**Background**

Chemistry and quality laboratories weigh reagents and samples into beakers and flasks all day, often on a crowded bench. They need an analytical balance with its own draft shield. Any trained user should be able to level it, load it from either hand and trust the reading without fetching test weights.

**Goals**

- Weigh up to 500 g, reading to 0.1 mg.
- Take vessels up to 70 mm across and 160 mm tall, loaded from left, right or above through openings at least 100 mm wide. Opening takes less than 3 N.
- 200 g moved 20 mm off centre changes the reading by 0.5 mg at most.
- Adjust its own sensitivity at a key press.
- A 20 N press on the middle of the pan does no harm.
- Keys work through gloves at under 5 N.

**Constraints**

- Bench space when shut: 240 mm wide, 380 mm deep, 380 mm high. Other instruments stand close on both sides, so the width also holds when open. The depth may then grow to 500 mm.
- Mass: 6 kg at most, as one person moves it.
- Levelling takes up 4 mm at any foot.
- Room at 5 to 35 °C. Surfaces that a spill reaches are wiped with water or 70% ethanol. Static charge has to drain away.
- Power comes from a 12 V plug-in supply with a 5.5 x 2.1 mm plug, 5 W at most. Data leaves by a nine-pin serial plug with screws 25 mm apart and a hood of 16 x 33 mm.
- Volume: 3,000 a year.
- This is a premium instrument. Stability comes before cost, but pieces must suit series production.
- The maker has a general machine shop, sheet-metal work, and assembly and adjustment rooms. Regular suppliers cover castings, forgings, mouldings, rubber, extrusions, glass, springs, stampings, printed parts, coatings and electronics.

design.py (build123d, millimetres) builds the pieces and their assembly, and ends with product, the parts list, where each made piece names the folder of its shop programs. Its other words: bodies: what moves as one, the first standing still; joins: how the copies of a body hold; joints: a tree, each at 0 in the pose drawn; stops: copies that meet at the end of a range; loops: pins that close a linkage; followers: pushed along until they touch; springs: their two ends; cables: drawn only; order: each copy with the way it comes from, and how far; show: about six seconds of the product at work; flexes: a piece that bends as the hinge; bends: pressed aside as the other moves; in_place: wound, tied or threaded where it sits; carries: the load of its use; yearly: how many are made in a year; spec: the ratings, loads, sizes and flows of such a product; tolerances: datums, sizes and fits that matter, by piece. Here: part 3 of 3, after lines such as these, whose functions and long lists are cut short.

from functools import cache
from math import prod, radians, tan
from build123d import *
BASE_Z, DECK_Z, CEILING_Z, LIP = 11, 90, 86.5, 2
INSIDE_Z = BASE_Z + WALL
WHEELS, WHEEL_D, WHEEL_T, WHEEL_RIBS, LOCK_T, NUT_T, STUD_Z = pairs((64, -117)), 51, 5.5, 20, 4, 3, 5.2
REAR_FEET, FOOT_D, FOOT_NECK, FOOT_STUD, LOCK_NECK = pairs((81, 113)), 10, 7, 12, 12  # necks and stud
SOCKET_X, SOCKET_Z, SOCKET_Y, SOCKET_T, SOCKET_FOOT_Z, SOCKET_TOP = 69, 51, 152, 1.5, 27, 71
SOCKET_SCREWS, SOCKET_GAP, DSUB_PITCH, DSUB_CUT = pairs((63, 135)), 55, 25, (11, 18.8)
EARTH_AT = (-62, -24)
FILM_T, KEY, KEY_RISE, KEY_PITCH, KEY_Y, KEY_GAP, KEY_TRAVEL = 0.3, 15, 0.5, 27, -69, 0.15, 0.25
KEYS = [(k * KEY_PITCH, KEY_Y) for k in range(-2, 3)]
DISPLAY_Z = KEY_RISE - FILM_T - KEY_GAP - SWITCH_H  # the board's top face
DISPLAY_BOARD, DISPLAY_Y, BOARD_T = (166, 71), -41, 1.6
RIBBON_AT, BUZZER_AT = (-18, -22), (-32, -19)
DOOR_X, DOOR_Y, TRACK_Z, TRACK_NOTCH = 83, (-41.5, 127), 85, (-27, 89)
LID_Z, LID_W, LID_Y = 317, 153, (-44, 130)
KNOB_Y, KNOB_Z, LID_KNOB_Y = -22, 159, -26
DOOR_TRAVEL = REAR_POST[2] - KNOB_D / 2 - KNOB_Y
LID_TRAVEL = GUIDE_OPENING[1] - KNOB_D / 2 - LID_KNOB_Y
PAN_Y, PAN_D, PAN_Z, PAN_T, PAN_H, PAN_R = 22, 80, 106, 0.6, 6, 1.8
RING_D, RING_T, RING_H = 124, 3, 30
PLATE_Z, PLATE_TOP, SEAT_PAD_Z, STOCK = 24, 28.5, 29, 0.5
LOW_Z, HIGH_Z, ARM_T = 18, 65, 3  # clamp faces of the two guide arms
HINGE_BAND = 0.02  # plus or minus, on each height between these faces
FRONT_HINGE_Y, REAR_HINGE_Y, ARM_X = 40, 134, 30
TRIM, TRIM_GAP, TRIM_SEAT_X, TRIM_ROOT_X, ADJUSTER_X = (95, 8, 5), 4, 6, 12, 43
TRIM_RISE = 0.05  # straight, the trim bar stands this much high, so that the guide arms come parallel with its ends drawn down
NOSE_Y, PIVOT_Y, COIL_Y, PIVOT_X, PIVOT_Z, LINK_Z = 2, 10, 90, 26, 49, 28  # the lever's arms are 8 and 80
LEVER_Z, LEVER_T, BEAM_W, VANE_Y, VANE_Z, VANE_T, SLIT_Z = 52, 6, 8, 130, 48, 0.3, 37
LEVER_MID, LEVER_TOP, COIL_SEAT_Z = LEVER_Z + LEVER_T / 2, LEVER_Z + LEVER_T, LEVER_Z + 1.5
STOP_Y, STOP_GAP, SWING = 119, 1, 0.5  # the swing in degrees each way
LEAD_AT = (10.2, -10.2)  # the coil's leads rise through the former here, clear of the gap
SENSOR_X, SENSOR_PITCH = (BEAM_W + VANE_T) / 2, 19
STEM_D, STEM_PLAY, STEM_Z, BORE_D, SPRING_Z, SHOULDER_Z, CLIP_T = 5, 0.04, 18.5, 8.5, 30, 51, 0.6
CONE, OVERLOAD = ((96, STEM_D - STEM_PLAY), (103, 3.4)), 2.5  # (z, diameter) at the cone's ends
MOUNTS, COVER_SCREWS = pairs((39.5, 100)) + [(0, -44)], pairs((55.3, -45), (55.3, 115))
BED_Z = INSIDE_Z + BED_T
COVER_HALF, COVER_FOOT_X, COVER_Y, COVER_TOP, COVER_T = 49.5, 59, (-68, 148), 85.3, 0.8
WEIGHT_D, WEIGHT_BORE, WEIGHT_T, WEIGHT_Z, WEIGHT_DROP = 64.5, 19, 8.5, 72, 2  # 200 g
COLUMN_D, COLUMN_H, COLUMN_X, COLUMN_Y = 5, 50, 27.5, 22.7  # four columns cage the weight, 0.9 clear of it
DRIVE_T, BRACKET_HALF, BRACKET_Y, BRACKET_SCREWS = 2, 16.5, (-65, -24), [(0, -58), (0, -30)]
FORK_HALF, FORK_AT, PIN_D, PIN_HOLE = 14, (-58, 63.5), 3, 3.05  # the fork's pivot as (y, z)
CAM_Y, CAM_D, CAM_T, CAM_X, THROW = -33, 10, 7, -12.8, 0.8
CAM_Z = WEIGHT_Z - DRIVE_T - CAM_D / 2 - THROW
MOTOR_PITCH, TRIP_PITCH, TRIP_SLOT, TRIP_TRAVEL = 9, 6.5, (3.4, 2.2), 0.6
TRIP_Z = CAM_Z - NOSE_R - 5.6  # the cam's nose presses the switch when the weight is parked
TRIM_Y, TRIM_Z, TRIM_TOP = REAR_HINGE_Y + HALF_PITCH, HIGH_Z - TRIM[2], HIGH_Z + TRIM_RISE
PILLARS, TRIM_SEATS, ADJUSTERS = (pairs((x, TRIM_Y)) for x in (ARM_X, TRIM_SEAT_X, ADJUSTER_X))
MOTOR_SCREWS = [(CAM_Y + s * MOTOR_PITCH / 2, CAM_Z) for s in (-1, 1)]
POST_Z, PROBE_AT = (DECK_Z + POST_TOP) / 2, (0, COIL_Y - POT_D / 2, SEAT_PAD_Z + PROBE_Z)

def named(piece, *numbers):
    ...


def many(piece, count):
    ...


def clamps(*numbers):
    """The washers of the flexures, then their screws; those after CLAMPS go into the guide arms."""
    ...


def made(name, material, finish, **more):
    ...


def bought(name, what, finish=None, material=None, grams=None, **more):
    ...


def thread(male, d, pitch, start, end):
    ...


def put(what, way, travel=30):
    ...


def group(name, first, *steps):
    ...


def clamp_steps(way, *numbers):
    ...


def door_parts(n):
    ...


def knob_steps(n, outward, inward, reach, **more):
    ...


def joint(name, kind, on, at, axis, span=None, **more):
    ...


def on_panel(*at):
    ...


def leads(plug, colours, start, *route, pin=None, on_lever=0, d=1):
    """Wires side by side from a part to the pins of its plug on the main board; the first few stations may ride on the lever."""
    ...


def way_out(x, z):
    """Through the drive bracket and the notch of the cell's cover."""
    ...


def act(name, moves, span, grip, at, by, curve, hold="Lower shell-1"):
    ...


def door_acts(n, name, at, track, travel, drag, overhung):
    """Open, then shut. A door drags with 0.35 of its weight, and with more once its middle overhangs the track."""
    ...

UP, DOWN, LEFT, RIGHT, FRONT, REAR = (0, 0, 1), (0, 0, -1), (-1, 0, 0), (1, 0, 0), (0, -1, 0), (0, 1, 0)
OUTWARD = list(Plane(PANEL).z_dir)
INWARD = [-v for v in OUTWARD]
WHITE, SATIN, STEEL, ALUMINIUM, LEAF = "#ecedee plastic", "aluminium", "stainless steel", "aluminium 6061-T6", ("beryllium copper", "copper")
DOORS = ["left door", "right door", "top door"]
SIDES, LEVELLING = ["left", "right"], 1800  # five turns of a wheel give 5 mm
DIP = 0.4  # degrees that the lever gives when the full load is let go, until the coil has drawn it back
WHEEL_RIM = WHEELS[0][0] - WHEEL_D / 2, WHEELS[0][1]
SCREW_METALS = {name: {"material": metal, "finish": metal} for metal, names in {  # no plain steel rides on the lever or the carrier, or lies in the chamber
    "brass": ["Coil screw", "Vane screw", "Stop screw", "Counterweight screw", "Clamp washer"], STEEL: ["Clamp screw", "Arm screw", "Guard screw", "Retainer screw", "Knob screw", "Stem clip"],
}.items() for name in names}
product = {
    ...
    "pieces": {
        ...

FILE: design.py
        **made("Ring weight", "stainless steel 316", STEEL), **made("Retainer", "stainless spring steel 301", STEEL, flexible=True),
        **made("Lifting fork", "stainless steel 304", STEEL), **made("Drive bracket", "stainless steel 304", STEEL),
        **made("Fork pin", "stainless steel 303", STEEL), **made("Cam", "acetal (POM)", "white plastic"),
        **made("Cell cover", "galvanised steel DX51D", "zinc steel"), **made("Bed", "aluminium 5083", SATIN),
        **{name: {"bought": size, **SCREW_METALS.get(name, {})} for size, names in {
            "TAPPING 3.5x13": ["Shell screw"], "TAPPING 2.9x9.5": ["Plate screw"], "TAPPING 2.2x6.5": ["Frame screw", "Board screw"], "TAPPING 2.2x8": ["Display screw"], "TAPPING 2.2x16": ["Knob screw"],
            "ISO7380 M3x4": ["Arm screw", "Keeper screw"], "ISO7380 M3x6": ["Clamp screw", "Sensor screw", "Vane screw", "Retainer screw", "Bracket screw", "Cover screw"],
            "ISO7380 M3x8": ["Coil screw", "Guard screw"], "ISO7380 M3x10": ["Pot screw", "Trim screw"], "ISO7380 M3x16": ["Stop screw"], "ISO7380 M3x30": ["Counterweight screw"],
            "ISO7380 M4x10": ["Bed screw"], "ISO7380 M4x12": ["Mount screw"], "ISO7380 M4x16": ["Post screw"], "ISO7045 M1.6x4": ["Motor screw"], "ISO7045 M2x10": ["Switch screw"],
            "ISO4017 M6x20": ["Wheel stud"], "ISO7089 M3": ["Clamp washer", "Keeper washer"], "ISO7089 M4": ["Post washer"], "ISO4032 M2": ["Switch nut"],
            "ISO4035 M6": ["Lock nut"], "ISO4035 M8x1": ["Socket nut"], "DIN6799 2.3": ["Pin clip"], "DIN6799 3.2": ["Stem clip"], "JACK 5.5x2.1": ["Power socket"],
        }.items() for name in names},
        **bought("Data socket", "D-sub socket, 9 pins, RS-232", "black plastic", "PBT-GF30", 7, threads=[thread(False, 3, 0.5, (0, s * DSUB_PITCH / 2, 0), (0, s * DSUB_PITCH / 2, -3)) for s in (-1, 1)]),
        **bought("Jack post", "D-sub jack post M3x5", "nickel", "brass", 1, threads=[thread(True, 3, 0.5, (0, 0, 0), (0, 0, -5))]),
        **bought("Column", "round spacer M3x50, male and female", "brass", "brass", 8, threads=[thread(True, 3, 0.5, (0, 0, 0), (0, 0, -6)), thread(False, 3, 0.5, (0, 0, COLUMN_H), (0, 0, COLUMN_H - 8))]),
        **bought("Display", "graphic LCD module 240 x 64, SPI, with LED backlight, 5 V 0.3 W", "#a6c8fa plastic", "glass", 55),
        **bought("Key switch", "tact switch 6 x 6 x 9.5, 1.6 N", "black plastic", "PA6", 0.3), **bought("Key plunger", "tact switch 6 x 6 x 9.5, 1.6 N", "black plastic", "PA6", 0.1),
        **bought("Level body", "circular bubble level 15 with flange", "black plastic", "ABS", 1), **bought("Level vial", "circular bubble level 15 with flange", "#9a9d98 plastic", "acrylic", 1),
        **bought("Null sensor", "slotted optical sensor, infrared LED and dual photodiode, 5 V 0.05 W", "black plastic", "PC", 2),
        **bought("Earth pin", "spring contact pin 3 x 9.5, 0.4 N", "brass", "brass", 0.5), **bought("Magnet dowel", "ISO2338 4x20", STEEL, STEEL, 2),
        **bought("Stem bush", "plain bush PTFE 5 x 7 x 5", "white plastic", "PTFE", 0.2), **bought("Bed bush", "flanged compression limiter M4, 6 x 3", "brass", "brass", 1),
        **bought("Glide tape", "etched, self-adhesive PTFE glide tape 3 x 0.25", "white plastic", "PTFE slideway liner", 0.1), **bought("Display spacer", "silicone washer 2.4 x 6 x 2.5", "black rubber", "silicone", 0.1),
        **bought("Thermistor", "NTC thermistor probe 10 k, 3.1 x 9", "black plastic", "epoxy", 0.3),
        **bought("Motor", "gear motor N20 5 V 0.4 W, 15 rpm", STEEL, "steel", 9, threads=[thread(False, 1.6, 0.35, (y - CAM_Y, 0, 0), (y - CAM_Y, 0, -2.5)) for y, _ in MOTOR_SCREWS]),
        **bought("Motor shaft", "gear motor N20 5 V 0.4 W, 15 rpm", STEEL, "steel", 1),
        **bought("Cam switch", "subminiature micro switch 30 V 0.1 A", "black plastic", "PBT-GF30", 0.5), **bought("Switch plunger", "subminiature micro switch 30 V 0.1 A", "red plastic", "acetal (POM)", 0.1),
    },
    "bodies": {  # each flexure is listed with one of the two bodies that it is clamped to
        "frame": [],
        "lever": ["Lever-1", "Coil former-1", "Coil-1", *many("Coil screw", 2), "Vane-1", "Vane screw-1", *many("Counterweight", 2), *many("Counterweight screw", 2), *clamps(8, 10, 12)],
        "upper arm": ["Guide arm-1", *named("Flexure", 1, 2, 3), *clamps(13, 14, 15)],
        "lower arm": ["Guide arm-2", *named("Flexure", 4, 5, 6), *clamps(16, 17, 18)],
        "carrier": ["Carrier-1", "Stem guide-1", *many("Stem bush", 2), "Weight seat-1", "Overload spring-1", *clamps(1, 4, 11)],
        "coupling": ["Coupling-1"],
        "stem": ["Pan stem-1", "Stem clip-1", "Pan support-1"], "pan": ["Pan-1"], "ring": ["Draft ring-1"],
        "cam": ["Cam-1", "Motor shaft-1"], "fork": ["Lifting fork-1"], "weight": ["Ring weight-1"], "trip": ["Switch plunger-1"],
        **{name: door_parts(n) for n, name in enumerate(DOORS, 1)},
        **{f"{side} wheel": [f"Levelling wheel-{n}", f"Wheel stud-{n}"] for n, side in enumerate(SIDES, 1)},
        **{f"{side} lock": [f"Lock wheel-{n}", f"Lock nut-{n}"] for n, side in enumerate(SIDES, 1)},
        **{f"{side} foot": [f"Rear foot-{n}"] for n, side in enumerate(SIDES, 1)},
        **{f"key {n}": [f"Key plunger-{n}"] for n in range(1, 6)},
    },
    "joins": [  # the threads of the cell and its drive are also set with thread lock
        *[[f"{wheel}-{n}", f"{insert}-{n}", "overmould"] for wheel, insert in (("Levelling wheel", "Wheel stud"), ("Lock wheel", "Lock nut")) for n in (1, 2)],
        ["Keypad-1", "Upper shell-1", "glue"], ["Window-1", "Upper shell-1", "glue"], ["Level body-1", "Upper shell-1", "glue"], ["Earth pin-1", "Upper shell-1", "glue"],
        *[[part, "Display board-1", "solder"] for part in ["Display-1", *many("Key switch", 5)]],  # the display also lies on adhesive tape
        ["Chamber floor-1", "Upper shell-1", "rests"], ["Pan support-1", "Pan stem-1", "rests"],
        ["Magnet-1", "Magnet pot-1", "glue"], ["Pole shoe-1", "Magnet-1", "glue"], ["Thermistor-1", "Magnet pot-1", "glue"], ["Coil-1", "Coil former-1", "glue"],
        ["Magnet dowel-1", "Magnet pot-1", "press"], ["Stem bush-1", "Carrier-1", "press"], ["Stem bush-2", "Stem guide-1", "press"], ["Weight seat-1", "Stem guide-1", "glue"],
        ["Cam-1", "Motor shaft-1", "press"], *[[tape, "Guide frame-1", "glue"] for tape in many("Glide tape", 2)],
    ],

    "joints": [
        joint("lever", "hinge", "frame", (0, PIVOT_Y, PIVOT_Z), RIGHT, [-SWING, SWING], flexes="Pivot flexure-1", holds_by="load"),
        joint("coupling", "hinge", "lever", (0, NOSE_Y, PIVOT_Z), RIGHT, [-1, 1], flexes="Coupling-1"),
        joint("upper arm", "hinge", "frame", (0, REAR_HINGE_Y, HIGH_Z), RIGHT, [-0.1, 0.1], flexes="Flexure-2"),
        joint("lower arm", "hinge", "frame", (0, REAR_HINGE_Y, LOW_Z), RIGHT, [-0.1, 0.1], flexes="Flexure-5"),
        joint("carrier", "hinge", "upper arm", (0, FRONT_HINGE_Y, HIGH_Z), RIGHT, [-0.1, 0.1], flexes="Flexure-1"),
        joint("stem", "slide", "carrier", (0, PAN_Y, HIGH_Z), DOWN, [0, OVERLOAD]),
        # Pan and ring are lifted by a hand through any of the three doors
        joint("pan", "slide", "stem", (0, PAN_Y, PAN_Z), UP, [0, 30], loose=True, after={"top door": LID_TRAVEL}),
        joint("ring", "slide", "frame", (0, PAN_Y, DECK_Z), UP, [0, 35], loose=True, after={"top door": LID_TRAVEL}),
        joint("cam", "hinge", "frame", (CAM_X, CAM_Y, CAM_Z), RIGHT, holds_by=["Motor-1", "Motor shaft-1"]),
        joint("fork", "hinge", "frame", (0, *FORK_AT), RIGHT, [-3.7, 0]),
        joint("weight", "slide", "frame", (0, PAN_Y, WEIGHT_Z), UP, [-WEIGHT_DROP, 0]),  # unguided: it rests on the fork or on its seat
        joint("trip", "slide", "frame", (CAM_X, CAM_Y, TRIP_Z + 5), UP, [0, TRIP_TRAVEL]),
        *[joint(name, "slide", "frame", (s * DOOR_X, KNOB_Y, TRACK_Z), REAR, [0, DOOR_TRAVEL]) for s, name in zip((-1, 1), DOORS)],
        joint("top door", "slide", "frame", (0, LID_KNOB_Y, LID_Z), REAR, [0, LID_TRAVEL]),
        # Nobody lifts the balance to turn these: the feet stay on the bench and the housing rises
        *[joint(f"{side} wheel", "screw", "frame", (*at, INSIDE_Z), DOWN, [0, 7200], pitch=1, lifted=True, comes_out=True) for side, at in zip(SIDES, WHEELS)],
        *[joint(f"{side} lock", "screw", f"{side} wheel", (*at, INSIDE_Z), DOWN, [-LEVELLING, 180], pitch=1, lifted=True, after={f"{side} wheel": LEVELLING}) for side, at in zip(SIDES, WHEELS)],
        *[joint(f"{side} foot", "screw", "frame", (*at, INSIDE_Z), DOWN, [0, 360 * FOOT_STUD / 0.8], pitch=0.8, lifted=True, comes_out=True) for side, at in zip(SIDES, REAR_FEET)],
        *[joint(f"key {n}", "slide", "frame", on_panel(*at, DISPLAY_Z), INWARD, [0, KEY_TRAVEL]) for n, at in enumerate(KEYS, 1)],  # the film bends in with each
    ],
    "loops": [
        {"between": ["carrier", "lower arm"], "at": [0, FRONT_HINGE_Y, LOW_Z], "axis": RIGHT, "flexes": "Flexure-4"},
        {"between": ["coupling", "carrier"], "at": [0, NOSE_Y, LINK_Z], "axis": RIGHT, "flexes": "Coupling-1"},
    ],
    "stops": [
        {"joint": "lever", "at": SWING, "between": ["Lever-1", "Stop bush-1"]}, {"joint": "lever", "at": -SWING, "between": ["Lever-1", "Chassis-1"]},
        {"joint": "stem", "at": 0, "between": ["Stem clip-1", "Stem guide-1"]}, {"joint": "stem", "at": OVERLOAD, "between": ["Pan support-1", "Chamber floor-1"]},
        {"joint": "weight", "at": -WEIGHT_DROP, "between": ["Ring weight-1", "Weight seat-1"]},
        *[{"joint": DOORS[n - 1], "at": 0, "between": [f"Side door-{n}", "Upper shell-1"]} for n in (1, 2)],
        *[{"joint": DOORS[n - 1], "at": DOOR_TRAVEL, "between": [f"Knob disc-{n + 3}", f"Rear post-{n}"]} for n in (1, 2)],
        {"joint": "top door", "at": 0, "between": ["Top door-1", "Top frame-1"]}, {"joint": "top door", "at": LID_TRAVEL, "between": ["Knob disc-6", "Guide frame-1"]},
    ],
    "followers": [
        {"joint": "fork", "between": ["Lifting fork-1", "Cam-1"], "toward": -1},
        {"joint": "weight", "between": ["Ring weight-1", "Lifting fork-1"], "toward": -1},
        {"joint": "trip", "between": ["Switch plunger-1", "Cam-1"], "toward": 1},
    ],
    "bends": [[leaf, "Ring weight-1"] for leaf in many("Retainer", 4)],
    "springs": [{"copy": "Overload spring-1", "from": ["carrier", [0, PAN_Y, SPRING_Z]], "to": ["stem", [0, PAN_Y, SHOULDER_Z - CLIP_T]]}],
    "cables": [  # plugs, cable ties and the earth wire's ring tag are left out
        *leads("power", ["red", "black"], FRONT, (-SOCKET_X, SOCKET_Y - 13, SOCKET_Z), (-60, 112, 45), (-60, 30, 42), (-57, -45, 42), (-53, -72, 42)),
        *leads("data", ["orange", "yellow", "black"], FRONT, (SOCKET_X, SOCKET_Y - SOCKET_T - 8, SOCKET_Z), (60, 112, 45), (60, 30, 42), (57, -45, 42), (53, -73, 42)),
        *leads("sensor", ["red", "white", "black"], FRONT, (SENSOR_X + 4, VANE_Y - 3.25, SEAT_PAD_Z + 6), (20, 119, 31), (32, 102, 30), (34.5, 50, 30), (34.5, 14, 30), (33, -8, 31), (12, -18, 33), *way_out(0.5, 38.5), (10, -73, 41), d=0.8),
        *leads("thermistor", ["white", "white"], FRONT, PROBE_AT, (-8, 63, 30), (-27, 57, 30), (-34, 44, 30), (-34, 14, 30), (-33, -7, 31), (-12, -18, 33), *way_out(-1.5, 37), d=0.6),
        # Two slack bronze ribbons carry these past the pivot
        *leads("coil", ["red", "blue"], UP, (LEAD_AT[0], COIL_Y + LEAD_AT[1], COIL_SEAT_Z), (9, 70, LEVER_MID), (9, 56, LEVER_Z - 1), (10, 42, LEVER_Z - 1), (8.8, PIVOT_Y + 4, LEVER_Z - 1),
               (8.8, PIVOT_Y - 4, 42), (6, -6, 34), *way_out(1.5, 37), (6, -72, 38), on_lever=5, d=0.3),
        *leads("drive", ["red", "black"], LEFT, (-BRACKET_HALF - 24, CAM_Y, CAM_Z), (-45, -31, 56), (-32, -24, 38), (-13, -22, 33.5), *way_out(0, 35.5), (-10, -73, 39), pin=-1),
        *leads("drive", ["green", "black"], DOWN, (DRIVE_T - BRACKET_HALF + 2.9, CAM_Y, TRIP_Z - 1.5), (-9, -37, 41), *way_out(0, 34)[1:], (-9, -73, 37), pin=1),
        *leads("earth", ["green"], DOWN, (*EARTH_AT, CEILING_Z - 7), (-66, -34, 60), (-76, -66, 46), (-66, -98, 44), (-44, -96, 44), pin=-0.5),
        *leads("earth", ["green"], UP, (*COVER_SCREWS[0], BED_Z + COVER_T + 1.6), (-56, -52, 32), (-53, -71, 37), (-38, -72, 40), pin=0.5),
        *leads("display", ["grey"], INWARD, on_panel(*RIBBON_AT, DISPLAY_Z - BOARD_T), on_panel(*RIBBON_AT, DISPLAY_Z - 14), (8, -88, 46), (30, -104, 44), (6, -120, 42), d=4),  # a flat ribbon of 14 cores
    ],
    "order": [
        {"put": ["Lower shell-1"]},
        group("magnet", "Magnet pot-1", put("Magnet dowel-1", UP), put("Magnet-1", UP), put("Pole shoe-1", UP), put("Thermistor-1", FRONT, 15)),
        group("lever", "Coil former-1", {"put": ["Coil-1"], "in_place": "wound"}, put("Lever-1", UP), put(many("Coil screw", 2), UP, 10), put("Vane-1", RIGHT, 10), put("Vane screw-1", RIGHT, 10),
              put(many("Counterweight", 2), FRONT, 10), put(many("Counterweight screw", 2), FRONT, 35)),
        group("upper arm", "Guide arm-1", put(named("Flexure", 1, 2, 3), UP, 5), *clamp_steps(UP, 13, 14, 15)),
        group("lower arm", "Guide arm-2", put(named("Flexure", 4, 5, 6), DOWN, 5), *clamp_steps(DOWN, 16, 17, 18)),
        group("drive", "Drive bracket-1", put(["Motor-1", "Motor shaft-1"], LEFT, 15), put(many("Motor screw", 2), RIGHT, 10),
              put(["Cam switch-1", "Switch plunger-1"], REAR, 20), put(many("Switch screw", 2), RIGHT, 40), put(many("Switch nut", 2), LEFT, 5),
              put("Cam-1", RIGHT, 35), put("Keeper washer-1", RIGHT, 5), put("Keeper screw-1", RIGHT, 8)),
        group("stem", "Pan stem-1", put("Stem clip-1", LEFT, 10)), group("guide", "Stem guide-1", put("Stem bush-2", UP, 10)),
        group("carrier", "Carrier-1", put("Stem bush-1", DOWN, 10), put("Overload spring-1", UP, 40), put("@stem", UP, 50), put("@guide", UP, 55)),
        group("cell", "Chassis-1", put("@magnet", UP, 45), put(many("Pot screw", 2), DOWN, 15),
              put("Null sensor-1", UP, 45), put(many("Sensor screw", 2), UP, 15), put("@lever", UP, 40), put("Stop bush-1", UP, 15), put("Stop screw-1", UP, 20),
              put(many("Pivot flexure", 2), UP, 25), *clamp_steps(FRONT, 7, 9), *clamp_steps(REAR, 8, 10),
              put("Trim bar-1", UP, 15), put(many("Adjuster", 2), UP, 20), put(many("Trim screw", 2), UP, 15),
              put("@carrier", DOWN, 90), put("Guard-1", FRONT, 50), put(many("Guard screw", 2), UP, 10),
              put("@upper arm", UP, 45), *clamp_steps(UP, 1, 2, 3), put("@lower arm", DOWN, 15), *clamp_steps(DOWN, 4, 5, 6),
              put("Coupling-1", DOWN, 45), *clamp_steps(FRONT, 11, 12), put("Weight seat-1", UP, 40),
              put("@drive", UP, 50), put(many("Bracket screw", 2), UP, 10), put("Lifting fork-1", UP, 50), put("Fork pin-1", LEFT, 40), put(many("Pin clip", 2), FRONT, 10),
              put("Ring weight-1", UP, 40), put(many("Column", 4), UP, 10), put(many("Retainer", 4), UP), put(many("Retainer screw", 4), UP, 10),
              put("Bed-1", DOWN, 15), put(many("Mount screw", 3), DOWN, 20), put("Cell cover-1", UP, 90), put(many("Cover screw", 4), UP, 10)),
        put("@cell", UP, 60), put(many("Bed bush", 4), DOWN, 10), put(many("Bed screw", 4), DOWN, 20), put(many("Rear foot", 2), DOWN, 20),
        # The wheels are moulded over nut and stud, not put on them
        *[step for n in (1, 2) for step in (
            group(f"lock {n}", f"Lock nut-{n}", put(f"Lock wheel-{n}", UP, 10)),
            group(f"wheel {n}", f"Wheel stud-{n}", put(f"Levelling wheel-{n}", DOWN, 10), put(f"@lock {n}", UP, 20)), put(f"@wheel {n}", DOWN, 20))],
        group("sockets", "Socket plate-1", put("Power socket-1", REAR), put("Socket nut-1", FRONT, 15), put("Data socket-1", FRONT, 10), put(many("Jack post", 2), REAR, 8)),
        put("@sockets", UP, 65), put(many("Plate screw", 2), UP, 10), put("Main board-1", UP, 65), put(many("Board screw", 4), UP, 10),
        group("display", "Display board-1", put("Display-1", OUTWARD, 10), *[put([f"Key switch-{n}", f"Key plunger-{n}"], OUTWARD, 10) for n in range(1, 6)]),
        group("top", "Upper shell-1", put("Window-1", UP, 10), put("Keypad-1", UP, 10), put(many("Display spacer", 6), INWARD, 10), put("@display", INWARD, 40), put(many("Display screw", 6), INWARD, 10),
              put(["Level body-1", "Level vial-1"], UP, 15), put("Earth pin-1", DOWN, 10),
              put(many("Front post", 2) + many("Rear post", 2), UP, 10), put(many("Post washer", 4), DOWN, 10), put(many("Post screw", 4), DOWN, 20)),
        put("@top", UP, 80), put(many("Shell screw", 5), DOWN, 85),
        put("Chamber floor-1", UP, 230), put("Pan support-1", UP, 20), put("Pan-1", UP, 20), put("Draft ring-1", UP, 40),
        put(["Front pane-1", "Rear pane-1"], UP, 230), group("guide frame", "Guide frame-1", put(many("Glide tape", 2), DOWN, 10)), put("@guide frame", UP, 15),
        put(named("Post washer", 5, 6, 7, 8), UP, 10), put(named("Post screw", 5, 6, 7, 8), UP, 20),
        group("top door", "Top door-1", *knob_steps(3, UP, DOWN, 20)), put("@top door", UP, 15), put("Top frame-1", UP, 40), put(many("Frame screw", 4), DOWN, 15),
        put("Side door-1", REAR, 215), *knob_steps(1, LEFT, RIGHT, 195),
        put("Side door-2", REAR, 215), *knob_steps(2, RIGHT, LEFT, 195, aside={copy: [0, DOOR_TRAVEL, 0] for copy in door_parts(1)}),
    ],
    "show": [
        {"light": True, "seconds": 0.4}, {"move": {"key 3": KEY_TRAVEL}, "seconds": 0.3}, {"move": {"key 3": 0}, "seconds": 0.3},
        {"move": {"cam": 180}, "seconds": 0.8}, {"move": {"cam": 360}, "seconds": 0.8},
        {"move": {"left door": DOOR_TRAVEL, "top door": LID_TRAVEL}, "seconds": 1.3}, {"move": {"lever": DIP}, "seconds": 0.3}, {"move": {"lever": 0}, "seconds": 0.3},
        {"move": {"left door": 0, "top door": 0}, "seconds": 1.3},
    ],
    "carries": [{"on": ["Pan-1"], "newtons": 5}],
    "tolerances": {  # the three heights that space the guide arms, held so that the trim bar reaches parallel
        "Carrier": {"datums": [[6, PAN_Y, HIGH_Z]], "features": [{"at": [6, PAN_Y, LOW_Z], "place": HINGE_BAND}]},
        "Chassis": {"datums": [[0, TRIM_Y, TRIM_Z]], "features": [{"at": [x, y + 2.5, LOW_Z], "place": HINGE_BAND} for x, y in PILLARS]},
        "Trim bar": {"datums": [[0, 0, 0]], "features": [{"at": [0, 0, TRIM[2] + TRIM_RISE], "place": HINGE_BAND}]},
    },
    "spec": {
        "size": [210, 340, 339], "grams": 5200, "volts": 12, "watts": 4, "range_c": [5, 35],
        "wetted": ["Pan-1", "Draft ring-1", "Chamber floor-1"], "meets": ["water", "ethanol"],
        "loads": [{"on": "Pan-1", "newtons": 5, "way": DOWN}, *[{"joint": name, "newtons": 10} for name in DOORS]],
        "acts": [
            {"act": "plug in the supply", "mate": "DC plug 5.5 x 2.1", "grip": "Power socket-1", "at": [-SOCKET_X, SOCKET_Y + 2, SOCKET_Z], "hold": "Upper shell-1",
             "by": ["the contact spring of the bought socket"], "curve": [[0, 1], [4, 10], [8, 6], [9, 15]], "source": "worked"},
            act("level", "left wheel", (0, LEVELLING), "Levelling wheel-1", (*WHEEL_RIM, WHEEL_T / 2), [["Wheel stud-1", "Bed-1"], "the foot rubbing on the bench"], [[0, 45], [10, 35], [LEVELLING, 35]]),
            act("lock the foot", "left lock", (0, -LEVELLING), "Lock wheel-1", (*WHEEL_RIM, BASE_Z - LOCK_T / 2), [["Lock wheel-1", "Bed-1"]], [[0, 3], [15 - LEVELLING, 3], [-LEVELLING, 150]], "Levelling wheel-1"),
            act("key press", "key 4", (0, KEY_TRAVEL), "Key plunger-4", on_panel(*KEYS[3], KEY_RISE), ["the embossed film over it", "the snap dome of the bought switch"], [[0, 0.9], [0.15, 3.7], [0.22, 3.3], [KEY_TRAVEL, 4]]),
            *door_acts(1, "left glass", (-DOOR_X - 12, KNOB_Y, KNOB_Z), "Upper shell-1", DOOR_TRAVEL, 1, 1.2),
            door_acts(2, "right glass", (DOOR_X + 12, KNOB_Y, KNOB_Z), "Upper shell-1", DOOR_TRAVEL, 1, 1.2)[0],
            act("press the pan down", "stem", (0, OVERLOAD), "Pan-1", (0, PAN_Y, PAN_Z), ["Overload spring-1"], [[0, 8.5], [OVERLOAD, 10.3]]),
            *door_acts(3, "top glass", (0, LID_KNOB_Y, LID_Z + 13), "Guide frame-1", LID_TRAVEL, 0.7, 1.8),
            act("lift", "ring", (0, 35), "Draft ring-1", ((RING_T - RING_D) / 2, PAN_Y, DECK_Z + RING_H - 5), [], [[0, 2.7], [35, 2.7]]),
            act("lift", "pan", (0, 30), "Pan-1", (-PAN_D / 2, PAN_Y, PAN_Z - PAN_H / 2), [], [[0, 0.3], [30, 0.3]]),
        ],
    },
}
